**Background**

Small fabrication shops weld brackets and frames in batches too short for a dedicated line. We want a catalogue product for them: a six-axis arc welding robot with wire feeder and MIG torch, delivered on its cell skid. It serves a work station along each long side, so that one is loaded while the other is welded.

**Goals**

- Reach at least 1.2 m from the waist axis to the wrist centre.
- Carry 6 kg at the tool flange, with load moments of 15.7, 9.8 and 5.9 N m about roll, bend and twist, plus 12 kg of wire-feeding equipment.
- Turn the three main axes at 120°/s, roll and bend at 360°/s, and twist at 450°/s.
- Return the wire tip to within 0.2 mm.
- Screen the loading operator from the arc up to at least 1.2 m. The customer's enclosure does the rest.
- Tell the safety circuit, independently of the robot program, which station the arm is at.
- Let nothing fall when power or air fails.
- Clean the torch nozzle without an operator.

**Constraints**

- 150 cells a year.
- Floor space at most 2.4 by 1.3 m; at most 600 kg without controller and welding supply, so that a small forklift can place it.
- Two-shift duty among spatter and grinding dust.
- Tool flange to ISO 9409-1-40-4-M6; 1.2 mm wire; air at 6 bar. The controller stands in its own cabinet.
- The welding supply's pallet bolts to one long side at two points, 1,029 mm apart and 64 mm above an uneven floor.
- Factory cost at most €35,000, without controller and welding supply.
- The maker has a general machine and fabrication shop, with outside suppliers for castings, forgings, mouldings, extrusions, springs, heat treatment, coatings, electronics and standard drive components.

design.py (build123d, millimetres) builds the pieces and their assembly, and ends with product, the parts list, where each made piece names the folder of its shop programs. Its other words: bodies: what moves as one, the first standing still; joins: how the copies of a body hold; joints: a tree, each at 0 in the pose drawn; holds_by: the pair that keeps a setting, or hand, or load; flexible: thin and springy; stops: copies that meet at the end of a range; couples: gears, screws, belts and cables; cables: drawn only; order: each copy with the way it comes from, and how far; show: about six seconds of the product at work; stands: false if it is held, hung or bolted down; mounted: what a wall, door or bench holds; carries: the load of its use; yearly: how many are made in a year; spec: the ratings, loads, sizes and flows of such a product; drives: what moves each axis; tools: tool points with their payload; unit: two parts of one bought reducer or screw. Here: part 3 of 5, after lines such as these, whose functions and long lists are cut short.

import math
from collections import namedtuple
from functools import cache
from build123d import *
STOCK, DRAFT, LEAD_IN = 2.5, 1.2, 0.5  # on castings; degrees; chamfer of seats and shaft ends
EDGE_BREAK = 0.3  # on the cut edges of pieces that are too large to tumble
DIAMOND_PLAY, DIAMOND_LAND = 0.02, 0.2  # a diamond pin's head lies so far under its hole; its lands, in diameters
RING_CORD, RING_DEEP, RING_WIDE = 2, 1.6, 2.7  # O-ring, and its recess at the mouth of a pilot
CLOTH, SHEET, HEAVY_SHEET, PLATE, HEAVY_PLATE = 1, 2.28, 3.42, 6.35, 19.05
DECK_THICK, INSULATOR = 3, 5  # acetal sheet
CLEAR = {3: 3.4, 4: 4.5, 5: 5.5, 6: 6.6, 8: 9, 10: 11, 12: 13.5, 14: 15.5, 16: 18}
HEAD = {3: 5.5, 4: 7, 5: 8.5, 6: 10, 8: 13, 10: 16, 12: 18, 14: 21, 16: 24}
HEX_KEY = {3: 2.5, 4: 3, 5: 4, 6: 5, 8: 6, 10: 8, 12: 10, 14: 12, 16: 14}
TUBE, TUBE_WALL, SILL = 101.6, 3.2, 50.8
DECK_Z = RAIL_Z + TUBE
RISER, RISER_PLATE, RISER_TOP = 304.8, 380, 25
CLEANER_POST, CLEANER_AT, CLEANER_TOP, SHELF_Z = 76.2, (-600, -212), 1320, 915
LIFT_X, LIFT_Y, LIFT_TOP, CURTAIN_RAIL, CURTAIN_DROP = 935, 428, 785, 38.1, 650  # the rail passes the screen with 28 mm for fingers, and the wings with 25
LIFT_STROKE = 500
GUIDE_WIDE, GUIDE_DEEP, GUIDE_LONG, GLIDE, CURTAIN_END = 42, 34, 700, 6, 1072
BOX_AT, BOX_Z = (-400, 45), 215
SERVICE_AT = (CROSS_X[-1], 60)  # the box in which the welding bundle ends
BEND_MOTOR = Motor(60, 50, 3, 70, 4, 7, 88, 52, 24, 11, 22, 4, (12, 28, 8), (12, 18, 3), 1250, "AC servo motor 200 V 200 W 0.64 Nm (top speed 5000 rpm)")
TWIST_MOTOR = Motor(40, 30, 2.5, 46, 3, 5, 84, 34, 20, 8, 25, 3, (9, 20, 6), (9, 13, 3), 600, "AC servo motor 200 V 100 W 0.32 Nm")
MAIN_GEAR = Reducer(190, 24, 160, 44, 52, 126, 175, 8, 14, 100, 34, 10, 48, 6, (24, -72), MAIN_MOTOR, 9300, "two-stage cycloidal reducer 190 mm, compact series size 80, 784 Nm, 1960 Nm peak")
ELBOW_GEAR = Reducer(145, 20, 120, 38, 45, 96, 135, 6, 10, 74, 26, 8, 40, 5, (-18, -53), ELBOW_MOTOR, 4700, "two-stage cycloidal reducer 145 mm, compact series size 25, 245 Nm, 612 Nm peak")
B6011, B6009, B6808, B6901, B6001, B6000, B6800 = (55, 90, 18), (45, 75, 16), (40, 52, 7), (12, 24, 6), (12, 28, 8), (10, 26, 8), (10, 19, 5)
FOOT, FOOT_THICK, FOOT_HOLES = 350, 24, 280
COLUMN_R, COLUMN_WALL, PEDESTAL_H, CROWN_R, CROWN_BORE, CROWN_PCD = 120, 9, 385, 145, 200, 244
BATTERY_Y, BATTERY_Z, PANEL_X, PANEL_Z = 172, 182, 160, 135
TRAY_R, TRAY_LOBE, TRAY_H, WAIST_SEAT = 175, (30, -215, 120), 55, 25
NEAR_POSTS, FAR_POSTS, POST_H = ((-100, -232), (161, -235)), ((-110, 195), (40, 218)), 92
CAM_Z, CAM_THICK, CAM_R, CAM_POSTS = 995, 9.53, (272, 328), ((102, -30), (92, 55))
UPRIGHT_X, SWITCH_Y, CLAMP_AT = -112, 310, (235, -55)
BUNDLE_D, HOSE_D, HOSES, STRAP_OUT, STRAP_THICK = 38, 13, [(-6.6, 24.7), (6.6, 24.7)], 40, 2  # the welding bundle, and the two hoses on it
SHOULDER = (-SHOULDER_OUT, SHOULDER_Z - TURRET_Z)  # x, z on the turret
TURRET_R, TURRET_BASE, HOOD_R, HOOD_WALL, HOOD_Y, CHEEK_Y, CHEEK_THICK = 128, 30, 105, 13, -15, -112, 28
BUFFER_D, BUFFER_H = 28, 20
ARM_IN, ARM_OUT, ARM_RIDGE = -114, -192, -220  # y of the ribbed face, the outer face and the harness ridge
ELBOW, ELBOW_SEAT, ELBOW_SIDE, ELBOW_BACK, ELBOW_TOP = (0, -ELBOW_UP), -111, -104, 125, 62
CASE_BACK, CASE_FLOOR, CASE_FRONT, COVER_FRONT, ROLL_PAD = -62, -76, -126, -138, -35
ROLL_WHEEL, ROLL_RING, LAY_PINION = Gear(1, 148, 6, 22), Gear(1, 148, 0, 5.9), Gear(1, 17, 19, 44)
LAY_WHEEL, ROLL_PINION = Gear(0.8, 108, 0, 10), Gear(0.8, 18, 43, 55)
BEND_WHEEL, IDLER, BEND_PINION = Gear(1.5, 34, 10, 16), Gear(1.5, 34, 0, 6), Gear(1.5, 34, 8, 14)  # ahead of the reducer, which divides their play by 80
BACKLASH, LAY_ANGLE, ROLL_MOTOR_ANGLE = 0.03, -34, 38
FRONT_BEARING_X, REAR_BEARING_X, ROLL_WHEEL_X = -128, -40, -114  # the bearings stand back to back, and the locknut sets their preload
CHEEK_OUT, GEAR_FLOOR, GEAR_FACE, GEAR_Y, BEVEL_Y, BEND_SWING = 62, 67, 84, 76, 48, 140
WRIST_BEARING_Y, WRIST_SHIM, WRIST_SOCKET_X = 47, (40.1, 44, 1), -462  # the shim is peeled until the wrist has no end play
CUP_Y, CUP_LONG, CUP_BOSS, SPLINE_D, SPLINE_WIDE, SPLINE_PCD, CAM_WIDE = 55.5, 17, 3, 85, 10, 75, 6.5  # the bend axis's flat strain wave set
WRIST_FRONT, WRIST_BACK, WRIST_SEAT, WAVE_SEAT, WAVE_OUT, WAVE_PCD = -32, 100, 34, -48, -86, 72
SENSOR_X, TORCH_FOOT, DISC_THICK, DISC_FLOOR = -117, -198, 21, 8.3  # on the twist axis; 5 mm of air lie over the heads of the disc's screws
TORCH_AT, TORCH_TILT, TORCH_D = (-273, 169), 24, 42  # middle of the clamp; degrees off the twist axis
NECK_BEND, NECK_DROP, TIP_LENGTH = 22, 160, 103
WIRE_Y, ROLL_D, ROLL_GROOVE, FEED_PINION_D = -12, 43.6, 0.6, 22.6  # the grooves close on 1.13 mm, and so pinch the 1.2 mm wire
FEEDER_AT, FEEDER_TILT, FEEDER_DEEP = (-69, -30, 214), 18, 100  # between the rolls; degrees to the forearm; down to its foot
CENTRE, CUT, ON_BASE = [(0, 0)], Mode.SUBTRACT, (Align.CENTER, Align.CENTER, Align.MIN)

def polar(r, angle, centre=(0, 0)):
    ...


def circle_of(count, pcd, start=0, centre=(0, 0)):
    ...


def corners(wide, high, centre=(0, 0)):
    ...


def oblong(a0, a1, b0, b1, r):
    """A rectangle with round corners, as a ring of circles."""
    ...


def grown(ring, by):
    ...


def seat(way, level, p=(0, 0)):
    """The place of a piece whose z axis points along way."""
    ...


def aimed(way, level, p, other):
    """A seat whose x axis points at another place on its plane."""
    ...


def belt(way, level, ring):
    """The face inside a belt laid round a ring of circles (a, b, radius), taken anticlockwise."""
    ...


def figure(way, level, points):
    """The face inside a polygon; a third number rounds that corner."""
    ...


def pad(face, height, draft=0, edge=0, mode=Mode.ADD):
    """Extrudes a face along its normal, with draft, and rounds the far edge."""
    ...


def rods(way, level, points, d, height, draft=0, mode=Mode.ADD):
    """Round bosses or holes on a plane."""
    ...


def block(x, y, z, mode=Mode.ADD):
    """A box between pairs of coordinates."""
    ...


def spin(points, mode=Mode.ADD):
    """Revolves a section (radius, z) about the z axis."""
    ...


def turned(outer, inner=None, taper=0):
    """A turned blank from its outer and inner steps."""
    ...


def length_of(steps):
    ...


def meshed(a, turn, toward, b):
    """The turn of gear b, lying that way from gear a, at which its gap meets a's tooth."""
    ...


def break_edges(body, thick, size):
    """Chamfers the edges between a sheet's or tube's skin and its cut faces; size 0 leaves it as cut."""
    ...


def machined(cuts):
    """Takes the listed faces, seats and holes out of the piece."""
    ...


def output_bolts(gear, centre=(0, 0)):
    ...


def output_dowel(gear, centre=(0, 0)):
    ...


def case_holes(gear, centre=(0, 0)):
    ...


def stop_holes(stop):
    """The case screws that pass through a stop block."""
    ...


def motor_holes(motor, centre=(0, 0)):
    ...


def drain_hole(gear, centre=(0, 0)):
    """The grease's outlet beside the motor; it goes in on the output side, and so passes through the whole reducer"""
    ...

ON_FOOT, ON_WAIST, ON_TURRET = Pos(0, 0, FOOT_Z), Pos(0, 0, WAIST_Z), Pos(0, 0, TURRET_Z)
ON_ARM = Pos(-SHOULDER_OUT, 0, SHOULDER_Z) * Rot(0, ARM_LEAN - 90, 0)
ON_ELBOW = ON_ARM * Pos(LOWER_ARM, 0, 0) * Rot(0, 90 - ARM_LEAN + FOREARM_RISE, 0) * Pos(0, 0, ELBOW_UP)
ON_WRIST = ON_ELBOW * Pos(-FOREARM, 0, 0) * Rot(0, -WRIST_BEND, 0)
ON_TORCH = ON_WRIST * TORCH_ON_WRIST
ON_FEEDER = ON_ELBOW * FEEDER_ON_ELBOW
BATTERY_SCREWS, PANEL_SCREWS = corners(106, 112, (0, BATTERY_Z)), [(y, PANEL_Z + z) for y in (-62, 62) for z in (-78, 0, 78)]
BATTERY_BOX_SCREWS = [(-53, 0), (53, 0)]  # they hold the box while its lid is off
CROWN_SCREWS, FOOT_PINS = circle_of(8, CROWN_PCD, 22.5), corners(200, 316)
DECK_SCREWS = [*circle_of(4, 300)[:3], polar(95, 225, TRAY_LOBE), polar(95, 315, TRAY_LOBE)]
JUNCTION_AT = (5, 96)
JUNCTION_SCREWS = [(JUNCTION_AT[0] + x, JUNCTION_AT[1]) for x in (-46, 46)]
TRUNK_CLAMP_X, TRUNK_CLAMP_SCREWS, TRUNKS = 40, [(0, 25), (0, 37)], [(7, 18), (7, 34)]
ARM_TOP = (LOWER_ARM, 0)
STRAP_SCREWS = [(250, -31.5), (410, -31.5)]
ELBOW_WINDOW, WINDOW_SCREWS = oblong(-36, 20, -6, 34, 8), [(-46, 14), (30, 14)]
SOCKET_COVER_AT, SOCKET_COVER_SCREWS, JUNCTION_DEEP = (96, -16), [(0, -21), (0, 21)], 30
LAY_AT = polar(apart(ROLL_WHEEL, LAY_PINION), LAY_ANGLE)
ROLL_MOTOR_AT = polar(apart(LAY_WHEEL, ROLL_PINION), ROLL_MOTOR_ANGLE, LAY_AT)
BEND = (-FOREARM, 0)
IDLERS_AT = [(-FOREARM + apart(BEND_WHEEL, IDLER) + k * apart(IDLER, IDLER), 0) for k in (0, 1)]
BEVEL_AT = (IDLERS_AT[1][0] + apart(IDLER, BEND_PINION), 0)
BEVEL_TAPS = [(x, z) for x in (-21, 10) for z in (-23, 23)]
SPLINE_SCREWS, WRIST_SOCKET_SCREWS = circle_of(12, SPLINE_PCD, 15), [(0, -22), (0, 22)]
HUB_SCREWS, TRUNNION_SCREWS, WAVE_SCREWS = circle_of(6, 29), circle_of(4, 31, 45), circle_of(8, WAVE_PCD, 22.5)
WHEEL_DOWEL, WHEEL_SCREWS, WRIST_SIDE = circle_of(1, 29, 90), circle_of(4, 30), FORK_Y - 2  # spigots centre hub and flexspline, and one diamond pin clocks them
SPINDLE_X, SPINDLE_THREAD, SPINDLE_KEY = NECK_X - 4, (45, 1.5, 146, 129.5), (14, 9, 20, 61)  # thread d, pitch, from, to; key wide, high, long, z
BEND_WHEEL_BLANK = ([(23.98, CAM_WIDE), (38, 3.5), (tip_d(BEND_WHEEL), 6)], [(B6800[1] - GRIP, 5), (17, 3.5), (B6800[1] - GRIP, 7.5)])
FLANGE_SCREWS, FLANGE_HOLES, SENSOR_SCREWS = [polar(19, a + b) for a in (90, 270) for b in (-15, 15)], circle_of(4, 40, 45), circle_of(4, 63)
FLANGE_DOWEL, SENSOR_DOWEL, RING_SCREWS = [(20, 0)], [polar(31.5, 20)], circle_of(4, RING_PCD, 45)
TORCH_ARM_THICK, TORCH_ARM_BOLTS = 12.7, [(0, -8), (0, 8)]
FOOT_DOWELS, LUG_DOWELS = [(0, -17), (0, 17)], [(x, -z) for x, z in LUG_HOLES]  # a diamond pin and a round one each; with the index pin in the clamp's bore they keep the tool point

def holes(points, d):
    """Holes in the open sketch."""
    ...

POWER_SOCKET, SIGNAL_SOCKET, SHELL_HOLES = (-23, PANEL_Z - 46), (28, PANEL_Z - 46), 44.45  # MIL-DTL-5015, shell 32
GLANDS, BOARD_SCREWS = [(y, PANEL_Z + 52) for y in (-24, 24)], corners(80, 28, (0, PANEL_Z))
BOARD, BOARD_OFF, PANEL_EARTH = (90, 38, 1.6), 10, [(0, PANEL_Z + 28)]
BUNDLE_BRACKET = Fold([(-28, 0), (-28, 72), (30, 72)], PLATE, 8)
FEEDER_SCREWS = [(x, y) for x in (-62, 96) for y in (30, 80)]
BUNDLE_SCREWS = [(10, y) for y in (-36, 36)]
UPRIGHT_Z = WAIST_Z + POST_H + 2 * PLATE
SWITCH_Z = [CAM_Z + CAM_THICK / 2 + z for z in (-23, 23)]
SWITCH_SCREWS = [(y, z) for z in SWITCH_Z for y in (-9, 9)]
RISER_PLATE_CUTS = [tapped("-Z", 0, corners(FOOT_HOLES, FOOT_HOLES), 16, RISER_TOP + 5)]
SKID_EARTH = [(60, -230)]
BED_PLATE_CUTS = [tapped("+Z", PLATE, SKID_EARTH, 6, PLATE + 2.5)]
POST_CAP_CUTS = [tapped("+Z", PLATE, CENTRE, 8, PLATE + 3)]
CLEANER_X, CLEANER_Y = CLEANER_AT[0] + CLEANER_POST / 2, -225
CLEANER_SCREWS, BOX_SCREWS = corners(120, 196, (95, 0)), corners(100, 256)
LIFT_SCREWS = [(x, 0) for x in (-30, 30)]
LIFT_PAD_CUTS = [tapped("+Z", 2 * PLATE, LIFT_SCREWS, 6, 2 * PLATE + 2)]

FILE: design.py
def make_bed_plate(edge=EDGE_BREAK):
    with BuildPart() as part:
        with BuildSketch():
            add(belt("+Z", 0, oblong(-665, 175, -275, 200, 12)))
            holes(CENTRE, 200)
            holes([CLEANER_AT, BOX_AT], 20)
        extrude(amount=PLATE)
        break_edges(part, PLATE, edge)
        machined(BED_PLATE_CUTS)
    return part.part


def make_riser_plate(edge=EDGE_BREAK):
    with BuildPart() as part:
        with BuildSketch():
            RectangleRounded(RISER_PLATE, RISER_PLATE, 15)
            holes(CENTRE, 2 * COLUMN_R)
        extrude(amount=RISER_TOP)
        break_edges(part, RISER_TOP, edge)
        machined(RISER_PLATE_CUTS)
    return part.part


def make_post_cap():
    with BuildPart() as part:
        with BuildSketch():
            RectangleRounded(CLEANER_POST, CLEANER_POST, 2 * TUBE_WALL)
        extrude(amount=PLATE)
        machined(POST_CAP_CUTS)
    return part.part


def make_cleaner_shelf():
    with BuildPart() as part:
        with BuildSketch():
            add(figure("+Z", 0, [(0, -110), (176, -110, 8), (176, 110, 8), (0, 110)]))
            holes(CLEANER_SCREWS, CLEAR[6])
        extrude(amount=PLATE)
    return part.part


def make_shelf_gusset():
    with BuildPart() as part:
        pad(figure("+Z", 0, [(0, 0), (0, -170), (25, -170, 10), (165, -25, 10), (165, 0)]), PLATE)
    return part.part


def make_box_plate():
    with BuildPart() as part:
        with BuildSketch():
            RectangleRounded(130, 280, 8)
            holes(BOX_SCREWS, CLEAR[6])
        extrude(amount=PLATE)
    return part.part


def make_lift_pad():
    with BuildPart() as part:
        with BuildSketch():
            add(belt("+Z", 0, oblong(-40, 40, -38, 24, 4)))
        extrude(amount=2 * PLATE)
        machined(LIFT_PAD_CUTS)
    return part.part


# ================================================================ standard parts
def hexagon(af, z, height, mode=Mode.ADD):
    pad(figure("+Z", z, circle_of(6, af / math.cos(math.pi / 6))), height, mode=mode)


@cache
def make_screw(standard, m, length):
    with BuildPart() as part:
        tip = [(0, -length), (0.4 * m, -length), (m / 2, 0.1 * m - length), (m / 2, 0)]
        head = {"ISO4762": [(HEAD[m] / 2, 0), (HEAD[m] / 2, 0.9 * m), (0.44 * HEAD[m], m), (0, m)], "ISO4026": [(0, 0)],
                "ISO7380": [(0.95 * m, 0), (0.95 * m, 0.1 * m), (0.75 * m, 0.36 * m), (0.42 * m, 0.55 * m), (0, 0.55 * m)]}[standard]
        spin(tip + head)
        hexagon({"ISO4762": HEX_KEY[m], "ISO7380": 0.62 * m, "ISO4026": m / 2}[standard], head[-1][1] - 0.45 * m, m, CUT)
    return part.part


@cache
def make_shoulder_screw():
    """The shoulder's end is on z = 0."""
    with BuildPart() as part:
        spin([(0, -9), (2, -9), (2.5, -8.5), (2.5, 0), (3, 0), (3, 6), (5, 6), (5, 10), (4.5, 10.5), (0, 10.5)])
        hexagon(3, 8, 3, CUT)
    return part.part


@cache
def make_nut(m, af, high):
    with BuildPart() as part:
        hexagon(af, 0, high)
        rods("+Z", 0, CENTRE, m, high, mode=CUT)
    return part.part


@cache
def make_lock_nut():  # ISO 7040 M6
    with BuildPart() as part:
        hexagon(10, 0, 5.2)
        spin([(0, 5.2), (4.7, 5.2), (4.7, 6.3), (4, 7), (0, 7)])
        rods("+Z", 0, CENTRE, 6, 7, mode=CUT)
    return part.part


@cache
def make_ring(bore, d, high):
    with BuildPart() as part:
        spin([(bore / 2, 0), (d / 2, 0), (d / 2, high), (bore / 2, high)])
    return part.part


@cache
def make_dowel(d, length):
    with BuildPart() as part:
        turned([(d, length)])
    return part.part


@cache
def make_diamond_pin(d, length, shank):
    """A round shank from z = 0, and a head that bears on two lands only, so that its hole may lie 0.05 and more off along x."""
    with BuildPart() as part:
        turned([(d, shank), (d - DIAMOND_PLAY, length - shank)])
        land = polar(d / 2, math.degrees(math.acos(DIAMOND_LAND)))
        for s in (-1, 1):
            pad(figure("+Z", shank, [(s * land[0], land[1]), (s * 0.4 * d, 0), (s * land[0], -land[1]), (s * d, -land[1]), (s * d, land[1])]), length - shank, mode=CUT)
    return part.part


@cache
def make_inner_ring(bore, d, wide):
    return make_ring(bore, bore + 0.32 * (d - bore), wide)


@cache
def make_outer_ring(bore, d, wide):
    """With the balls and their shields."""
    inside, rim = bore / 2 + 0.16 * (d - bore) + 0.03, d / 2 - 0.14 * (d - bore)
    with BuildPart() as part:
        spin([(inside, 0.3), (rim, 0.3), (rim, 0), (d / 2, 0), (d / 2, wide), (rim, wide), (rim, wide - 0.3), (inside, wide - 0.3)])
    return part.part


@cache
def make_lip_seal(bore, d, wide):
    """The lip is drawn free; the shaft widens it."""
    shape = [(0.11, 0), (1, 0), (1, 1), (0.82, 1), (0.82, 0.22), (0.29, 0.22), (0.25, 0.86), (-0.11, 0.86), (-0.11, 0.66), (0.07, 0.46)]
    with BuildPart() as part:
        spin([((bore + across * (d - bore)) / 2, up * wide) for across, up in shape])
    return part.part


@cache
def make_o_ring(bore):
    with BuildPart() as part:
        Torus((bore + RING_CORD) / 2, RING_CORD / 2)
    return part.part


def make_key(wide, high, long, _):
    with BuildPart() as part:
        pad(belt("+X", 0, [(0, (wide - long) / 2, wide / 2), (0, (long - wide) / 2, wide / 2)]), high)
    return part.part


def make_circlip():
    with BuildPart() as part:
        spin([(5.75, 0), (7.8, 0), (7.8, 1), (5.75, 1)])
        block((-9, 0), (-0.8, 0.8), (0, 1), CUT)
    return part.part


def make_grommet():
    with BuildPart() as part:
        spin([(24, -2, 1.5), (32.5, -2), (32.5, 0), (30, 0), (30, CHEEK_THICK), (32.5, CHEEK_THICK), (32.5, CHEEK_THICK + 2), (24, CHEEK_THICK + 2, 1.5)])
    return part.part


@cache
def make_insulating_bush():
    with BuildPart() as part:
        spin([(3.1, -2), (8, -2), (8, 0), (4.4, 0), (4.4, 6), (3.1, 6)])
    return part.part


def make_locknut():
    with BuildPart() as part:
        spin([(22.5, 0), (27, 0), (31, 2), (31, 13), (22.5, 13)])
        with PolarLocations(31, 4):
            Box(5, 6, 30, mode=CUT)
    return part.part


@cache
def make_nipple():
    with BuildPart() as part:
        spin([(0, -5.5), (3, -5.5), (3, 4), (2, 6), (2, 7.5), (3.2, 9), (2, 11.5), (0, 11.5)])
        hexagon(7, 0, 3.5)
    return part.part


@cache
def make_buffer():
    with BuildPart() as part:
        spin([(0, -20), (5, -20), (6, -19), (6, 0), (BUFFER_D / 2, 0), (BUFFER_D / 2, BUFFER_H, 2), (0, BUFFER_H)])
        hexagon(HEX_KEY[12], BUFFER_H - 7, 7, CUT)
    return part.part


@cache
def make_tube_plug(side, wall, _):
    with BuildPart() as part:
        pad(belt("+Z", 0, oblong(0.5 - GUIDE_WIDE / 2, GUIDE_WIDE / 2 - 0.5, -side / 2, side / 2, 2 * wall)), GLIDE, edge=2)
        pad(belt("-Z", 0, oblong(wall - side / 2, side / 2 - wall, wall - side / 2, side / 2 - wall, wall)), 12)
    return part.part


@cache
def make_gland(m, cable):
    with BuildPart() as part:
        spin([(0, -8), (m / 2, -8), (m / 2, 6), (0.62 * m, 6), (0.62 * m, 22, 4), (0, 22)])
        hexagon(1.2 * m, 0, 4)
        rods("+Z", -8, CENTRE, cable + 0.4, 30, mode=CUT)
    return part.part


@cache
def make_socket():
    """A round panel socket with a key, held by a nut."""
    with BuildPart() as part:
        spin([(0, -14), (12, -14), (12, -9), (16, -9), (16, 0), (21, 0), (21, 3), (17, 3), (17, 20), (14.5, 20), (14.5, 6), (0, 6)])
        block((-1.5, 1.5), (12.5, 15), (6, 20))
        rods("+Z", 6, circle_of(16, 21) + circle_of(8, 11), 1.6, 9)
    return part.part


def make_power_socket():
    """A flanged socket of a larger shell than the signal socket's, so the plugs can't be swapped."""
    with BuildPart() as part:
        spin([(0, -14), (22, -14), (22, 0), (25.4, 0), (25.4, 22), (22.5, 22), (22.5, 6), (0, 6)])
        pad(belt("+Z", 0, oblong(-28.6, 28.6, -28.6, 28.6, 5)), 3)
        block((-1.5, 1.5), (20.5, 23), (6, 22))
        rods("+Z", 6, CENTRE + circle_of(6, 12), 2.4, 12)
        rods("+Z", 6, circle_of(12, 24) + circle_of(16, 35), 1.6, 12)
        rods("+Z", 0, corners(SHELL_HOLES, SHELL_HOLES), CLEAR[4], 3, mode=CUT)
    return part.part


# ================================================================ motors: the flange's face on z = 0, the shaft toward +z, the sockets toward +y
def octagon(af):
    return circle_of(8, af / math.cos(math.pi / 8), 22.5)


def motor_stations(m):
    """z of the front bearing's back, the stator's two ends, the brake's front and the rear bearing's front."""
    front, rear = -m.bearing[2] - 2, -m.length + m.bearing[2] + 2
    return front, front - 0.04 * m.length, rear + 0.24 * m.length, rear + 0.18 * m.length, rear


def motor_plugs(m):
    """Where the power lead and the encoder lead end."""
    reach = 0.26 * m.side if m.side > 60 else 2
    return (0, m.side / 2 + reach, -0.86 * m.length if m.side > 40 else -24), (0, m.side / 2 + reach, -m.length - 0.55 * m.cap_l if m.side > 40 else -34)


@cache
def make_motor_case(m):
    front, _, _, _, rear = motor_stations(m)
    bore, d, wide = m.bearing
    seal_r, seal_z = m.seal[1] / 2, m.pilot_h - m.seal[2]
    with BuildPart() as part:
        pad(figure("-Z", -m.flange, octagon(m.side - 2)), m.length - m.flange)
        pad(belt("-Z", 0, oblong(-m.side / 2, m.side / 2, -m.side / 2, m.side / 2, 0.12 * m.side)), m.flange)
        rods("+Z", 0, CENTRE, m.pilot - 0.04, m.pilot_h)
        for _, y, z in motor_plugs(m)[:1 + (m.side <= 40)]:
            rods("+Y", 0, [(0, z)], 0.24 * m.side, y)
        spin([(0, m.pilot_h), (seal_r, m.pilot_h), (seal_r, seal_z), (bore / 2 + 0.5, seal_z), (bore / 2 + 0.5, -1), (d / 2 - 2, -1), (d / 2 - 2, -2), (d / 2, -2), (d / 2, front), (0.44 * m.side, front), (0.44 * m.side, rear),
              (d / 2, rear), (d / 2, rear - wide), (d / 2 - 2, rear - wide), (d / 2 - 2, -m.length), (0, -m.length)], CUT)
        rods("-Z", 0, motor_holes(m), CLEAR[m.screw], m.flange, mode=CUT)
    return part.part


@cache
def make_motor_stator(m):
    _, top, low, _, _ = motor_stations(m)
    head = 0.14 * (top - low)
    with BuildPart() as part:
        spin([(0.25 * m.side, low + head), (0.28 * m.side, low + head), (0.28 * m.side, low), (0.41 * m.side, low), (0.41 * m.side, low + head), (0.44 * m.side, low + head), (0.44 * m.side, top - head),
              (0.41 * m.side, top - head), (0.41 * m.side, top), (0.28 * m.side, top), (0.28 * m.side, top - head), (0.25 * m.side, top - head)])
    return part.part


@cache
def make_motor_rotor(m, draw=0):
    """Shaft, magnets and key; draw: the thread in the shaft's end."""
    front, top, low, _, rear = motor_stations(m)
    r, drum, head = m.bearing[0] / 2, 0.25 * m.side - 0.6, 0.14 * (top - low)
    with BuildPart() as part:
        spin([(0, m.shaft_l), (m.shaft / 2 - LEAD_IN, m.shaft_l), (m.shaft / 2, m.shaft_l - LEAD_IN), (m.shaft / 2, m.pilot_h + 1), (r, m.pilot_h + 1), (r, front), (r + 1.5, front), (r + 1.5, top - head), (drum, top - head),
              (drum, low + head), (r + 1.5, low + head), (r + 1.5, rear), (r, rear), (r, -m.length), (3, -m.length), (3, -m.length - 0.5 * m.cap_l), (0, -m.length - 0.5 * m.cap_l)])
        block((0.3 * m.shaft, m.shaft / 2 + 0.4 * m.key), (-m.key / 2, m.key / 2), (m.pilot_h + 5, m.shaft_l - 2))
        if draw:
            rods("-Z", m.shaft_l, CENTRE, draw, 3 * draw, mode=CUT)
    return part.part


@cache
def make_motor_brake(m):
    _, _, _, top, rear = motor_stations(m)
    with BuildPart() as part:
        spin([(m.bearing[0] / 2 + 1.7, top), (0.34 * m.side, top), (0.34 * m.side, top - 4), (0.38 * m.side, top - 4), (0.38 * m.side, rear), (m.bearing[1] / 2 - 1, rear), (m.bearing[1] / 2 - 1, rear + 1), (m.bearing[0] / 2 + 1.7, rear + 1)])
    return part.part


@cache
def make_motor_encoder(m):
    with BuildPart() as part:
        spin([(3.1, -m.length - 1), (m.bearing[1] / 2 - 2, -m.length - 1), (m.bearing[1] / 2 - 2, -m.length), (0.38 * m.cap_d, -m.length), (0.38 * m.cap_d, -m.length - 0.6 * m.cap_l), (3.1, -m.length - 0.6 * m.cap_l)])
    return part.part


@cache
def make_motor_cap(m):
    with BuildPart() as part:
        pad(figure("-Z", -m.length, octagon(m.side - 2)), 0.2 * m.cap_l, 3)
        pad(figure("-Z", -m.length, circle_of(16, m.cap_d + 2, 11.25)), m.cap_l, 2)
        if m.side > 40:
            rods("+Y", 0, [(0, motor_plugs(m)[1][2])], 0.2 * m.side, motor_plugs(m)[1][1])
        if m.side > 60:
            rods("-Z", -m.length, circle_of(8, m.cap_d + 3, 22.5), 0.07 * m.side, 0.3 * m.cap_l)
            rods("-Z", -m.length, circle_of(8, m.cap_d - 2, 22.5), 0.04 * m.side, 0.95 * m.cap_l)
        rods("-Z", -m.length, CENTRE, 0.86 * m.cap_d, m.cap_l - 2.5, mode=CUT)
    return part.part


# ================================================================ reducers: the case's seat on z = 0, the output toward +z
def main_bearings(g):
    """z of the two angular contact bearings, and their width."""
    return (4 - g.flange, g.nose - 8 - g.flange / 2), g.flange / 2


@cache
def make_reducer_case(g):
    (low, high), wide = main_bearings(g)
    r, nose = g.carrier / 2, g.pcd / 2 - g.screw - 0.5
    with BuildPart() as part:
        spin([(r + 9, -g.flange), (g.pilot / 2 - 1, -g.flange), (g.pilot / 2 - 0.02, 1 - g.flange), (g.pilot / 2 - 0.02, 0), (g.d / 2, 0), (g.d / 2, g.flange), (nose, g.flange), (nose, g.nose),
              (r + 9, g.nose), (r + 9, high), (r + 6, high), (r + 6, low + wide), (r + 9, low + wide)])
        rods("+Z", low + wide + 0.5, circle_of(40, 2 * r + 12), 4, high - low - wide - 1)  # the ring of pins
        rods("+Z", 0, case_holes(g), CLEAR[g.screw], g.flange, mode=CUT)
    return part.part


@cache
def make_reducer_carrier(g):
    """Two plates on a waist, with two crankshafts and their spur wheels."""
    (low, high), wide = main_bearings(g)
    r, cranks = g.carrier / 2 - 0.02, [(0, -g.crank), (0, g.crank)]
    with BuildPart() as part:
        spin([(0.9 * g.motor.shaft, 1 - g.flange), (r, 1 - g.flange), (r, low + wide), (0.4 * r, low + wide), (0.4 * r, high), (r, high), (r, g.out - LEAD_IN), (r - LEAD_IN, g.out), (0.9 * g.motor.shaft, g.out)])
        rods("-Z", g.out, cranks, 2 * (g.crank - g.pinion) + 2, 12, mode=CUT)
        rods("-Z", g.out - 3, cranks, 2 * (g.crank - g.pinion) - 0.2, 8)
        rods("-Z", g.out - 2, cranks, 0.4 * g.crank, g.out + g.flange - 4)
        rods("-Z", g.out, output_bolts(g), g.bolt, 1.5 * g.bolt + 5, mode=CUT)
        rods("-Z", g.out, output_dowel(g), 8, 11, mode=CUT)
    return part.part


@cache
def make_reducer_disc(g):
    (low, high), wide = main_bearings(g)
    with BuildPart() as part:
        with BuildSketch():
            Circle(g.carrier / 2 + 3.8)
            holes(circle_of(39, g.carrier + 10), 0.05 * g.carrier)
            holes(CENTRE, 0.4 * g.carrier)
            holes([(0, -g.crank), (0, g.crank)], 0.4 * g.crank)
        extrude(amount=(high - low - wide) / 2 - 1)
    return part.part


def draw_seat(g):
    """z under the head of the screw that draws the input gear onto the motor's shaft."""
    return g.motor.shaft_l - g.gap - 2 * g.draw + 50


@cache
def make_reducer_input(g):
    m = g.motor
    start, end = m.pilot_h + 1 - g.gap, m.shaft_l - g.gap + 1
    with BuildPart() as part:
        spin([(m.shaft / 2 + 0.01, start), (0.8 * m.shaft, start), (0.8 * m.shaft, end + 6), (g.pinion - 0.1, end + 12), (g.pinion - 0.1, g.out - 3), (HEAD[g.draw] / 2 + 0.5, g.out - 3), (HEAD[g.draw] / 2 + 0.5, draw_seat(g)),
              (CLEAR[g.draw] / 2, draw_seat(g)), (CLEAR[g.draw] / 2, end), (m.shaft / 2 + 0.01, end)])
        block((0, m.shaft / 2 + 0.5 * m.key), (-m.key / 2 - 0.01, m.key / 2 + 0.01), (start, end), CUT)
    return part.part


BEVEL_MOTOR = 28  # from the output shaft to the motor's face


def make_bevel_case():
    """The mounting face on z = 0, the output toward +z, the motor toward +x."""
    with BuildPart() as part:
        pad(belt("-Z", 0, [(BEVEL_MOTOR - 1, -29, 1), (BEVEL_MOTOR - 1, 29, 1), (-20, 22, 8), (-20, -22, 8)]), 60)
        rods("+Z", 0, CENTRE, 35.96, 10)
        rods("+Z", -12, CENTRE, 17.1, 22, mode=CUT)
        block((-17, 18.5), (-17, 17), (-47, -11.5), CUT)
        rods("-X", BEVEL_MOTOR, [(0, -30)], BEND_MOTOR.pilot, 3.5, mode=CUT)
        rods("-X", BEVEL_MOTOR, [(0, -30)], 18.1, 12, mode=CUT)
        rods("-X", BEVEL_MOTOR, motor_holes(BEND_MOTOR, (0, -30)), 4, 11, mode=CUT)
        rods("-Z", 0, BEVEL_TAPS, 5, 12.5, mode=CUT)
    return part.part

def make_bevel_output():
    with BuildPart() as part:
        spin([(0, -20), (9.8, -20), (15.8, -14), (15.8, -12), (8.5, -12), (8.5, 19), (6, 19), (6, 33), (5.75, 33), (5.75, 34.1), (6, 34.1), (6, 35.2), (0, 35.2)])
        block((3, 7.5), (-2, 2), (20, 32))
    return part.part


def make_bevel_input():
    """On the motor's shaft, in the motor's frame."""
    m = BEND_MOTOR
    with BuildPart() as part:
        spin([(m.shaft / 2, m.pilot_h + 1), (9, m.pilot_h + 1), (9, 10), (15.8, 10), (15.8, 12), (9.8, 18), (m.shaft / 2, 18)])
        block((0, m.shaft / 2 + 0.5 * m.key), (-m.key / 2 - 0.01, m.key / 2 + 0.01), (0, m.shaft_l), CUT)
    return part.part


def make_bend_spline():
    with BuildPart() as part:
        turned([(SPLINE_D - 0.02, SPLINE_WIDE)], [(63.2, SPLINE_WIDE)])
        rods("+Z", 0, SPLINE_SCREWS, CLEAR[3], SPLINE_WIDE, mode=CUT)
    return part.part


def make_bend_flexspline():
    with BuildPart() as part:
        spin([(10, 0), (31.4, 0), (31.4, CUP_LONG), (30.6, CUP_LONG), (30.6, 0.8), (20, 0.8), (20, CUP_BOSS), (10, CUP_BOSS)])
        rods("+Z", 0, HUB_SCREWS, CLEAR[5], CUP_BOSS, mode=CUT)
        rods("+Z", 0, WHEEL_DOWEL, 5, CUP_BOSS, mode=CUT)
    return part.part


def make_bend_generator():
    with BuildPart() as part:
        turned([(61.1, CAM_WIDE)], [(24, CAM_WIDE)])
        rods("+Z", 0, WHEEL_SCREWS, 3, CAM_WIDE, mode=CUT)
    return part.part


WAVE_LONG, WAVE_DRAW = WAVE_SEAT - WAVE_OUT, 9


def make_wave_case():
    """Circular spline and case of the strain wave unit: its seat on z = 0, the output toward +z."""
    with BuildPart() as part:
        spin([(21.6, -4), (23.98, -4), (23.98, 0), (40, 0), (40, 14), (31.5, 14), (31.5, WAVE_LONG - 3), (30.5, WAVE_LONG - 2), (25, WAVE_LONG - 2), (25, WAVE_LONG - 5), (29, WAVE_LONG - 5), (29, WAVE_LONG - 13), (24.5, WAVE_LONG - 13), (21.6, WAVE_LONG - 18)])
        rods("+Z", 0, WAVE_SCREWS, CLEAR[4], 14, mode=CUT)
        block((-32, -30.5), (-2.5, 2.5), (WAVE_LONG - 8, WAVE_LONG), CUT)  # zero mark
    return part.part


def make_flexspline():
    with BuildPart() as part:
        spin([(20.5, -3), (21.4, -3), (21.4, WAVE_LONG - 13), (24, WAVE_LONG - 13), (24, WAVE_LONG), (9.98, WAVE_LONG), (9.98, WAVE_LONG + 3), (0, WAVE_LONG + 3), (0, WAVE_LONG - 14), (20.5, WAVE_LONG - 14)])
        rods("-Z", WAVE_LONG, FLANGE_SCREWS, 4, 10, mode=CUT)
    return part.part


def make_wave_generator():
    m = TWIST_MOTOR
    with BuildPart() as part:
        spin([(m.shaft / 2, -15.5), (9, -15.5), (9, -2), (20.4, -2), (20.4, 7), (8, 7), (8, WAVE_DRAW), (CLEAR[3] / 2, WAVE_DRAW), (CLEAR[3] / 2, 6), (m.shaft / 2, 6)])
        block((0, m.shaft / 2 + 0.5 * m.key), (-m.key / 2 - 0.01, m.key / 2 + 0.01), (-16, 6), CUT)
    return part.part


# ================================================================ other bought units
CELLS = corners(30, 30)


def make_battery_box():
    with BuildPart() as part:
        pad(belt("+Z", 0, oblong(-62, 62, -66, 66, 14)), 4)
        pad(belt("-Z", 0, oblong(-42.5, 42.5, -44.5, 44.5, 12)), 50)
        rods("-Z", 4, CELLS, 26.6, 50, mode=CUT)
        rods("+Z", 0, corners(106, 112) + BATTERY_BOX_SCREWS, CLEAR[4], 4, mode=CUT)
    return part.part


def make_battery_lid():
    with BuildPart() as part:
        pad(belt("+Z", 0, oblong(-62, 62, -66, 66, 14)), 8, 3, 4)
        rods("+Z", 0, corners(106, 112), CLEAR[4], 4, mode=CUT)
        rods("+Z", 4, corners(106, 112), 8.5, 4, mode=CUT)
        rods("+Z", 0, BATTERY_BOX_SCREWS, 9, 3, mode=CUT)
    return part.part


@cache
def make_zone_switch():
    with BuildPart() as part:
        pad(belt("+Z", 0, oblong(-15, 15, -14, 14, 3)), 72, edge=2)
        rods("+X", -15, [(0, 24), (0, 60)], 6, 30, mode=CUT)
        rods("+Z", 0, [(-9, 0), (9, 0)], 6, 12, mode=CUT)
    return part.part


def make_bundle_clamp():
    """Its halves squeeze the bundle and both hoses."""
    with BuildPart() as part:
        pad(figure("+X", -22, [(-45, 0), (45, 0), (45, 36), (27, 36), (27, 68, 20), (-27, 68, 20), (-27, 36), (-45, 36)]), 44)
        rods("+X", -22, [(0, 30)], BUNDLE_D - 1, 44, mode=CUT)
        rods("+X", -22, [(y, z + 30) for y, z in HOSES], HOSE_D - 0.5, 44, mode=CUT)
        block((-22, 22), (-45, 0), (29.3, 30.7), CUT)
        rods("+Z", 0, [(0, y) for _, y in BUNDLE_SCREWS], CLEAR[6], 36, mode=CUT)
    return part.part


@cache
def make_bundle_strap():
    """A cushioned loop round the bundle and its hoses, which run along x; its screw is on the z axis."""
    loop = [(-STRAP_OUT, -4, BUNDLE_D / 2 - 0.3), *((y - STRAP_OUT, z - 4, HOSE_D / 2 - 0.3) for y, z in HOSES[::-1])]
    with BuildPart() as part:
        pad(belt("+X", -7, grown(loop, STRAP_THICK)), 14)
        block((-7, 7), (-STRAP_OUT, 5), (0, STRAP_THICK))
        pad(belt("+X", -7, loop), 14, mode=CUT)
        rods("+Z", 0, CENTRE, CLEAR[5], STRAP_THICK, mode=CUT)
    return part.part


def make_trunk_clamp():
    with BuildPart() as part:
        pad(figure("+X", -12, [(-3, 0), (44, 0), (44, 6), (17, 6, 2), (17, 45, 4), (-3, 45, 4)]), 24)
        rods("+X", -12, TRUNKS, 13.5, 24, mode=CUT)
        rods("+Z", 0, TRUNK_CLAMP_SCREWS, CLEAR[5], 6, mode=CUT)
    return part.part


def make_trunk_bush():
    """It grips both trunks in the tray's floor"""
    with BuildPart() as part:
        spin([(0, -5), (24, -5, 1.5), (24, 0), (22.1, 0), (21.7, 9), (24, 9), (22, 14), (0, 14)])
        rods("+Z", -5, [(-8, 0), (8, 0)], 13.5, 19, mode=CUT)
    return part.part


def make_sensor():
    long = SENSOR_X - TORCH_FOOT
    with BuildPart() as part:
        spin([(0, -3), (7.5, -3), (7.98, -2.5), (7.98, 0), (38, 0), (38, 7), (37, 8), (37, 37), (38.5, 38), (38.5, 57, 3), (24, 63), (22, 63), (22, long), (0, long)])
        rods("+Z", 0, SENSOR_SCREWS, CLEAR[5], 35, mode=CUT)
        rods("+Z", 33, SENSOR_SCREWS, 9.2, 32, mode=CUT)
        rods("+Z", 0, SENSOR_DOWEL, 4, 8.5, mode=CUT)
        rods("-Z", long, TORCH_ARM_BOLTS, 6, 15, mode=CUT)
        rods("-Z", long, FOOT_DOWELS, 4, 8.5, mode=CUT)
    return part.part


def make_torch_body():
    with BuildPart() as part:
        spin([(0, -116), (9, -116), (12, -100), (12, -92), (15, -90), (16, -72), (24, -70), (27, -64), (27, -30), (TORCH_D / 2, -24), (TORCH_D / 2, 24), (26, 26), (27, 66), (25, 70), (25, 118), (26, 120), (24.5, 156), (0, 156)])
        pad(belt("+X", 15, oblong(-12, 12, 32, 66, 5)), 24, edge=3)
        rods("+Z", 124, circle_of(12, 51), 4, 32, mode=CUT)
        rods("-X", TORCH_D / 2, CENTRE, 4.02, 5.5, mode=CUT)  # index hole
    return part.part


NECK_END = (TIP_LENGTH - 62) * math.sin(math.radians(NECK_BEND)), -NECK_DROP - (TIP_LENGTH - 62) * math.cos(math.radians(NECK_BEND))
NOZZLE_ON_TORCH = Pos(NECK_END[0], 0, NECK_END[1]) * Rot(0, 180 - NECK_BEND, 0)


def make_torch_neck():
    with BuildPart() as part:
        with BuildLine(Plane.XZ):
            FilletPolyline((0, -116), (0, -NECK_DROP), NECK_END, radius=90)
        with BuildSketch(Plane.XY.offset(-116)):
            Circle(8)
            Circle(3, mode=CUT)
        sweep()
    return part.part


def make_nozzle():
    with BuildPart() as part:
        spin([(0.6, 0), (12, 0), (12, 6), (10, 8), (11, 14), (11, 44), (8, 60), (6.5, 60), (8.5, 44), (8.5, 22), (3.5, 22), (3, 62), (0.6, 62)])
    return part.part


ROLLS, FEEDER_FACE_SCREWS = [(x, z) for z in (-22, 22) for x in (-31, 31)], [(-12, -50), (12, -50), (57, 44)]
FEED_MOTOR_AT, FEED_MOTOR_SCREWS, VALVE_AT, FEED_PINION_AT = (43, 20), [(5, 12), (66, -11)], (-85, -22), (0, -34)
SPINDLE_END = -19.3  # the screw on each roll's spindle leaves the roll 0.3 of end play


def roll_spindles(points):
    rods("-Y", -4, points, 8.9, -4 - SPINDLE_END)
    rods("+Y", SPINDLE_END, points, 6, 14, mode=CUT)


def make_feeder_plate():
    """The cast face that carries the rolls, with the gun's socket in front and the wire inlet behind."""
    with BuildPart() as part:
        pad(figure("-Y", 12, [(-98, -40, 10), (-78, -48, 6), (-78, -84, 8), (84, -84, 8), (84, -48, 6), (104, -40, 10), (104, 12, 6), (-98, 12, 6)]), 16)
        for x in (-98, 76):
            rods("+X", x, [(WIRE_Y, 0)], 46, 28)
            rods("-Y", 0, [(x + 14, -30)], 20, 26)
        rods("+X", 104, [(WIRE_Y, 0)], 24, 22)
        pad(figure("-Y", -4, [(-9, -12), (9, -12), (5, 0), (9, 12), (-9, 12), (-5, 0)]), 20)
        block((-74, -66), (-30, -4), (-52, -42))  # the door shuts on this
        for x in (-60, 48):
            block((x, x + 16), (-30, -4), (-84, -58))
        rods("-Y", -18, [(-84, -30), (90, -30)], 10, 10, mode=CUT)
        roll_spindles(ROLLS[:2])
        rods("-Y", 12, [FEED_PINION_AT], 10.1, 16, mode=CUT)
        rods("-Y", 12, FEEDER_FACE_SCREWS[:2], CLEAR[6], 16, mode=CUT)
        rods("-Y", 12, [VALVE_AT], 10, 12, mode=CUT)
        rods("-X", 126, [(WIRE_Y, 0)], 8, 20, mode=CUT)
        rods("+X", -98, [(WIRE_Y, 0)], 16, 20, mode=CUT)
        rods("+X", -98, [(WIRE_Y, 0)], 2, 224, mode=CUT)
    return part.part


@cache
def make_feed_roll():
    with BuildPart() as part:
        r = ROLL_D / 2
        spin([(4.5, 0), (r, 0), (r, 8 - ROLL_GROOVE), (r - ROLL_GROOVE, 8), (r, 8 + ROLL_GROOVE), (r, 16), (15, 16), (15, 13), (9, 13), (9, 21), (5.5, 21), (5.5, 15), (4.5, 15)])
    return part.part


def make_feed_pinion():
    """The gearbox's output, between the lower rolls."""
    with BuildPart() as part:
        turned([(10, 36.2), (FEED_PINION_D, 6)])
    return part.part


def make_feeder_lever():
    with BuildPart() as part:
        pad(figure("-Y", 12, [(-56, 12), (64, 12), (64, 54, 6), (10, 54, 5), (4, 30), (-4, 30), (-10, 56, 5), (-50, 56, 8)]), 16)
        with BuildPart(mode=Mode.PRIVATE) as handle:
            pad(figure("-Y", 6, [(13, 0), (12, 106), (7, 132), (22, 134, 3), (22, 150, 7), (-22, 150, 7), (-22, 134, 3), (-7, 132), (-12, 106), (-13, 0)]), 12)
            for z in (68, 96):
                pad(belt("-Y", 6, oblong(-5, 5, z, z + 20, 3)), 12, mode=CUT)
        add(Pos(42, 5, 48) * Rot(22, 0, 0) * handle.part)
        roll_spindles(ROLLS[2:])
        rods("-Y", 12, FEEDER_FACE_SCREWS[2:], CLEAR[6], 16, mode=CUT)
    return part.part


def make_feeder_door():
    with BuildPart() as part:
        pad(belt("-Z", -58, oblong(-72, 76, -166, -30, 10)), 46, 2, 6)
        pad(belt("-Z", -58, oblong(-69, 73, -163, -33, 7)), 43, 2, 4, CUT)
        rods("+X", 74, [(-142, -80)], 32, 20)
        pad(belt("-Y", -164, oblong(28, 46, -84, -66, 3)), 12, edge=2)  # latch
        pad(belt("+Z", -104, oblong(-50, 54, -152, -100, 4)), 0.8, mode=CUT)
        rods("+X", -80, [(-96, -56)], 56, 170, mode=CUT)
    return part.part


def make_feeder_gearbox():
    with BuildPart() as part:
        pad(belt("+Y", 12, [(66, -80, 14), (43, 18, 37), (-30, -6, 18), (-34, -80, 14)]), 84, edge=5)
        pad(belt("+Z", -FEEDER_DEEP, oblong(-74, 108, -10, 94, 6)), 8)
        pad(belt("+Y", 90, oblong(-50, 100, -82, -20, 6)), 120, edge=4)  # terminal box
        rods("+Z", -FEEDER_DEEP, FEEDER_SCREWS, CLEAR[6], 8, mode=CUT)
        rods("+Y", 12, FEEDER_FACE_SCREWS, 6, 12, mode=CUT)
        rods("+Y", 12, [FEED_PINION_AT], 10.1, 20, mode=CUT)
        rods("-Y", 96, FEED_MOTOR_SCREWS, 5, 10, mode=CUT)
    return part.part


def make_feeder_motor():
    with BuildPart() as part:
        rods("+Y", 96, [FEED_MOTOR_AT], 62, 104)
        pad(belt("+Y", 200, [(*FEED_MOTOR_AT, 33)]), 16, edge=4)
        for p in FEED_MOTOR_SCREWS:
            pad(belt("+Y", 96, [(*p, 6), (*FEED_MOTOR_AT, 20)]), 4)
        rods("+Y", 96, FEED_MOTOR_SCREWS, CLEAR[5], 4, mode=CUT)
    return part.part


def make_gas_valve():
    with BuildPart() as part:
        block((-97, -72), (12, 40), (-36, -8))
        rods("-X", -97, [(26, -22)], 18, 14)
        rods("+Y", 40, [VALVE_AT], 14, 34)
        rods("-Y", 12, [VALVE_AT], 10, 9)
    return part.part


def make_gun_plug():
    """The torch cable's end in the feeder, along +z from the socket's face."""
    with BuildPart() as part:
        spin([(0, -20), (8, -20), (8, 30), (20, 32), (23, 44), (23, 100), (25, 102), (25, 178), (0, 178)])
        pad(belt("+Y", 15, oblong(-12, 12, 58, 96, 5)), 28, edge=3)
    return part.part


def make_cleaner_case():
    with BuildPart() as part:
        pad(belt("+Z", 0, oblong(14, 178, -85, 85, 5)), 262, edge=3)
        pad(belt("+Z", 0, oblong(20, 170, -108, 108, 5)), 10)
        rods("+Z", 0, CLEANER_SCREWS, 6, 10, mode=CUT)
    return part.part


def make_cleaner_head():
    """Nozzle clamp, reamer on its air motor and lift, and the valves on the case's side."""
    with BuildPart() as part:
        block((178, 192), (-105, 60), (8, 262))
        block((178, 182), (60, 85), (130, 195))
        pad(belt("+Y", 85, oblong(122, 182, 120, 205, 3)), 42, edge=2)  # valve box
        block((122, 182), (105, 127), (161, 164), CUT)
        block((192, 250), (-60, 10), (218, 258))
        block((192, 240), (-55, 5), (40, 95))
        rods("+Z", -95, [(218, -25)], 38, 250)
        rods("+Z", 155, [(218, -25)], 14, 55)
        rods("+X", 192, [(-72, 168)], 34, 92)
        block((104, 178), (-105, -85), (40, 182))
        block((130, 178), (-125, -105), (142, 176))
        rods("-Z", 142, [(142, -115), (166, -115)], 12, 26)
        rods("+Z", 218, [(218, -25)], 28, 40, mode=CUT)
    return part.part


def make_junction_box():
    with BuildPart() as part:
        pad(belt("+Z", 0, oblong(-70, 70, -112, 112, 6)), 268, edge=3)
        pad(belt("-X", -70, oblong(-114, 114, 8, 266, 6)), 10, edge=3)
        pad(belt("+Z", 0, oblong(-62, 62, -138, 138, 6)), 3)
        rods("+Z", 268, corners(60, 130), 22, 22)
        rods("+Z", 0, BOX_SCREWS, CLEAR[6], 3, mode=CUT)
    return part.part


def make_turret_junction():
    with BuildPart() as part:
        pad(belt("+Z", 0, oblong(-38, 38, -22, 22, 8)), 56, edge=6)
        pad(belt("+Z", 0, oblong(-54, 54, -14, 14, 6)), 4)
        rods("+Z", 0, [(x - JUNCTION_AT[0], 0) for x, _ in JUNCTION_SCREWS], CLEAR[5], 4, mode=CUT)
    return part.part


def make_elbow_junction():
    """The well in the elbow's window in which the harness ends, with sockets on its inside; it is deep enough for the leads to turn."""
    with BuildPart() as part:
        pad(belt("+Z", 0, oblong(-52, 36, -11, 39, 8)), 2.5)
        pad(belt("-Z", 0, grown(ELBOW_WINDOW, -1)), JUNCTION_DEEP + 15)
        pad(belt("-Z", 2.5, grown(ELBOW_WINDOW, -3)), JUNCTION_DEEP + 2.5, mode=CUT)
        rods("+Z", 0, WINDOW_SCREWS, CLEAR[4], 2.5, mode=CUT)
    return part.part


def make_socket_cover():
    """It blanks the place of a gripper's socket, which a welding robot hasn't."""
    with BuildPart() as part:
        pad(belt("+Z", 0, oblong(-13, 13, -16, 16, 3)), 18, 2, 2)
        pad(belt("+Z", 0, oblong(-7, 7, -26, 26, 4)), 3.5)
        pad(belt("+Z", 0, oblong(-11, 11, -14, 14, 2)), 16, 2, mode=CUT)
        rods("+Z", 0, SOCKET_COVER_SCREWS, CLEAR[4], 3.5, mode=CUT)
    return part.part


def make_wrist_sockets():
    """The twist motor's two flying leads plug in here, under the cable cover"""
    with BuildPart() as part:
        pad(belt("+Z", 0, oblong(-10, 10, -16, 16, 3)), 16, edge=2)
        pad(belt("+Z", 0, oblong(-6, 6, -28, 28, 4)), 4)
        rods("+X", -18, [(-8, 9), (8, 9)], 11, 36)
        rods("+Z", 0, WRIST_SOCKET_SCREWS, CLEAR[4], 4, mode=CUT)
    return part.part


LIFT_Z = DECK_Z + SILL + 2 * PLATE


@cache
def make_lift_barrel():
    """With the check valve at its foot."""
    with BuildPart() as part:
        pad(belt("+Z", 0, oblong(-39, 39, -18, 18, 4)), 6)
        pad(belt("+Z", 0, oblong(-18, 18, -18, 18, 6)), LIFT_STROKE + 70)
        block((-12, 12), (17, 23), (0, 545))
        rods("+Y", 23, [(0, 520)], 70, 16)
        rods("+Y", 39, [(0, 520)], 20, 8)
        block((-10, 10), (23, 45), (4, 34))
        rods("+Z", 10, CENTRE, 32, LIFT_STROKE + 15, mode=CUT)
        rods("+Z", 10, CENTRE, 12.1, LIFT_STROKE + 60, mode=CUT)
        rods("+X", 0, [(0, LIFT_STROKE + 23)], 3, 18, mode=CUT)  # vent
        rods("+Z", 0, LIFT_SCREWS, CLEAR[6], 6, mode=CUT)
    return part.part


@cache
def make_lift_rod():
    top = LIFT_TOP - LIFT_Z
    with BuildPart() as part:
        rods("+Z", 10, CENTRE, 31.9, 15)
        rods("+Z", 10, CENTRE, 12, top - 30)
        block((-12, 12), (-10, 10), (top - 32, top))
        rods("-Z", top, CENTRE, 8, 20, mode=CUT)
    return part.part


# ================================================================ places
WAIST_GEAR = ON_WAIST * seat("+Z", WAIST_SEAT)
MAIN_CASES = [WAIST_GEAR, ON_TURRET * seat("-Y", CHEEK_Y, SHOULDER)]
MAIN_CARRIERS = [WAIST_GEAR, ON_ARM * seat("-Y", CHEEK_Y)]
MAIN_INPUTS = [place * Rot(0, 0, turn) for place, turn in zip(MAIN_CASES, (-90, 180))]
ELBOW_CASES, ELBOW_CARRIERS = [ON_ELBOW * seat("-Y", ELBOW_SEAT, ELBOW)], [ON_ARM * seat("-Y", ELBOW_SEAT, ARM_TOP)]
ELBOW_INPUTS = [ELBOW_CASES[0] * Rot(0, 0, 180)]  # its sockets face down, clear of the roll motor's
RING_TURN = math.degrees(4 * BACKLASH / (ROLL_RING.module * ROLL_RING.teeth))  # as far as the springs turn the ring in mesh
LAY_TURN = meshed(ROLL_WHEEL, -RING_TURN / 2, LAY_ANGLE, LAY_PINION)
PINION_TURN = meshed(LAY_WHEEL, LAY_TURN, ROLL_MOTOR_ANGLE, ROLL_PINION)
IDLER_TURN = meshed(BEND_WHEEL, 0, 0, IDLER)
IDLER_TURNS = [IDLER_TURN, meshed(IDLER, IDLER_TURN, 0, IDLER)]
ON_SPINDLE, ON_ROLL_WHEEL, FRONT_BEARING, REAR_BEARING = (ON_ELBOW * seat("+X", x) for x in (SPINDLE_X, ROLL_WHEEL_X, FRONT_BEARING_X, REAR_BEARING_X))
ON_LAY = ON_ELBOW * seat("+X", CASE_FRONT - B6001[2], LAY_AT) * Rot(0, 0, LAY_TURN)
ON_PINION = ON_ELBOW * seat("+X", CASE_FRONT - B6000[2], ROLL_MOTOR_AT) * Rot(0, 0, PINION_TURN)
ON_BEVEL = ON_ELBOW * seat("+Y", BEVEL_Y, BEVEL_AT)
BEVEL_OUT = ON_BEVEL * Rot(0, 0, meshed(IDLER, IDLER_TURNS[1], 0, BEND_PINION))
ON_WAVE, ON_FLANGE, ON_SENSOR = (ON_WRIST * seat("-X", x) for x in (WAVE_SEAT, WAVE_OUT, SENSOR_X))
HOLDER_DOWELS = [ON_SENSOR * Pos(SENSOR_DOWEL[0]), ON_WRIST * seat("+X", TORCH_FOOT, FOOT_DOWELS[1]), ON_TORCH * seat("+Y", TORCH_ARM_THICK / 2, LUG_DOWELS[1])]
HOLDER_DIAMONDS = [ON_WRIST * aimed("+X", TORCH_FOOT, *FOOT_DOWELS), ON_TORCH * aimed("+Y", TORCH_ARM_THICK / 2, *LUG_DOWELS)]
MAIN_MOTORS = [place * Pos(0, 0, -MAIN_GEAR.gap) for place in MAIN_INPUTS]
ELBOW_MOTORS = [ELBOW_INPUTS[0] * Pos(0, 0, -ELBOW_GEAR.gap)]
ROLL_MOTORS = [ON_ELBOW * seat("-X", ROLL_PAD, ROLL_MOTOR_AT)]
BEND_MOTORS = [ON_ELBOW * seat("-X", BEVEL_AT[0] + BEVEL_MOTOR, (BEVEL_Y - 30, 0)) * Rot(0, 0, 90)]
TWIST_MOTORS = [ON_WRIST * seat("-X", WRIST_FRONT + 3) * Rot(0, 0, 90)]
LAY_BEARINGS = [ON_ELBOW * seat("+X", x, LAY_AT) for x in (CASE_FRONT - B6001[2], CASE_FLOOR)]
IDLER_BEARINGS = [ON_ELBOW * seat("+Y", GEAR_Y, p) for p in IDLERS_AT]
CHEEKS = [ON_ELBOW * seat(way, 0, BEND) for way in ("+Y", "-Y")]
ON_BEND_WHEEL, ON_HUB = CHEEKS[0] * Pos(0, 0, GEAR_Y - BEND_WHEEL.start), ON_WRIST * seat("+Y", WRIST_SEAT)
WHEEL_BEARINGS = [ON_BEND_WHEEL * Pos(0, 0, length_of(BEND_WHEEL_BLANK[1][:k])) for k in (0, 2)]
ON_PANEL, ON_BATTERY = ON_FOOT * seat("+X", PANEL_X + SHEET), ON_FOOT * seat("+Y", BATTERY_Y, (0, BATTERY_Z))
ON_WRIST_SOCKETS = ON_ELBOW * seat("-Y", -CHEEK_OUT, (WRIST_SOCKET_X, 0))
ON_BOARD = ON_FOOT * seat("-X", PANEL_X + SHEET - BOARD_OFF, (0, PANEL_Z))
ON_SOCKET_COVER, ON_TRUNK_CLAMP = ON_ELBOW * seat("-Y", ELBOW_SIDE, SOCKET_COVER_AT), ON_TURRET * seat("-Y", CHEEK_Y + 2, (TRUNK_CLAMP_X, 0))
STRAPS = [ON_ARM * seat("-Y", ARM_RIDGE, p) for p in STRAP_SCREWS]
ON_BRACKET = Pos(*CLAMP_AT, CAM_Z + CAM_THICK)
BRACKET_TOP = BUNDLE_BRACKET.path[-1][1] + PLATE / 2
ON_CLEANER, ON_BOX = Pos(CLEANER_X, CLEANER_Y, SHELF_Z + PLATE), Pos(*BOX_AT, BOX_Z)
ON_SERVICE = Pos(*SERVICE_AT, BOX_Z - PLATE)
LIFTS = [Pos(x, y, LIFT_Z) * Rot(0, 0, 180 * (y > 0)) for y in (-LIFT_Y, LIFT_Y) for x in (-LIFT_X, LIFT_X)]
FAR_SIDE = Rot(0, 0, 180)  # the far curtain is the near one, turned round
CURTAIN_SIDES = [Pos(), FAR_SIDE]
SWITCHES = [(y, z) for y in (-SWITCH_Y, SWITCH_Y) for z in SWITCH_Z]
BED_Z = DECK_Z + PLATE
FEED_ROLLS, ON_FEED_PINION = [ON_FEEDER * seat("-Y", WIRE_Y + 8, p) for p in ROLLS], ON_FEEDER * seat("-Y", 32, FEED_PINION_AT)
FEEDER_FEET = [ON_FEEDER * Pos(*p, -FEEDER_DEEP - INSULATOR - PLATE) for p in FEEDER_SCREWS]

Screws = namedtuple("Screws", "body frame way level at m length standard", defaults=["ISO4762"])


def motor_screws(body, place, m, length):
    return Screws(body, place, "-Z", -m.flange, motor_holes(m), m.screw, length)


def reducer_screws(joint, case_body, place, g, length, stop=None):
    longer = stop_holes(stop) if stop else []
    return {f"{joint} case screw": Screws(case_body, place, "+Z", g.flange, [p for p in case_holes(g) if p not in longer], g.screw, length),
            f"{joint} draw screw": Screws(f"{joint.lower()} rotor", place, "+Z", draw_seat(g), CENTRE, g.draw, 50),
            f"{joint} drain plug": Screws(case_body, place, "-Z", -g.gap, drain_hole(g), 6, 8, "ISO7380"),
            **({f"{joint} stop screw": Screws(case_body, place, "+Z", g.flange + stop.thick, longer, g.screw, length + 5 * round(stop.thick / 5))} if stop else {})}


# Screws on moving links take thread locker. Those that enter a grease room, and its joint faces that have no O-ring, take anaerobic sealant
SCREWS = {
    "Foot bolt": Screws("frame", ON_FOOT, "+Z", FOOT_THICK + 3, corners(FOOT_HOLES, FOOT_HOLES), 16, 50),
    "Crown screw": Screws("frame", ON_WAIST, "+Z", WAIST_SEAT, CROWN_SCREWS, 10, 40),
    "Deck screw": Screws("frame", ON_WAIST, "+Z", TRAY_H, DECK_SCREWS, 5, 12, "ISO7380"),
    "Panel screw": Screws("frame", ON_PANEL, "+Z", 0, PANEL_SCREWS, 5, 12),
    "Power socket screw": Screws("frame", ON_PANEL, "+Z", 3, corners(SHELL_HOLES, SHELL_HOLES, POWER_SOCKET), 4, 10),
    "Earth screw": Screws("frame", ON_PANEL, "+Z", 0, PANEL_EARTH, 6, 12),
    "Skid earth screw": Screws("frame", Pos(), "+Z", BED_Z, SKID_EARTH, 6, 8),
    "Board screw": Screws("frame", ON_BOARD, "+Z", BOARD[2], [(y, z - PANEL_Z) for y, z in BOARD_SCREWS], 3, 6),
    "Battery box screw": Screws("frame", ON_BATTERY, "+Z", 4, BATTERY_BOX_SCREWS, 4, 12, "ISO7380"),
    "Battery screw": Screws("frame", ON_FOOT, "+Y", BATTERY_Y + 8, BATTERY_SCREWS, 4, 16),
    "Switch plate screw": Screws("frame", Pos(), "+Z", UPRIGHT_Z, NEAR_POSTS + FAR_POSTS, 12, 30),
    "Switch screw": Screws("frame", Pos(), "-X", UPRIGHT_X, [(side + y, z) for side in (-SWITCH_Y, SWITCH_Y) for y, z in SWITCH_SCREWS], 6, 16),
    "Cleaner screw": Screws("frame", ON_CLEANER, "-Z", -PLATE, CLEANER_SCREWS, 6, 16),
    "Box screw": Screws("frame", ON_BOX, "+Z", 3, BOX_SCREWS, 6, 20),
    "Service screw": Screws("frame", ON_SERVICE, "+Z", 3, BOX_SCREWS, 6, 20),
    "Lift screw": Screws("frame", Pos(), "+Z", LIFT_Z + 6, [(p.position.X + x, p.position.Y) for p in LIFTS for x, _ in LIFT_SCREWS], 6, 16),
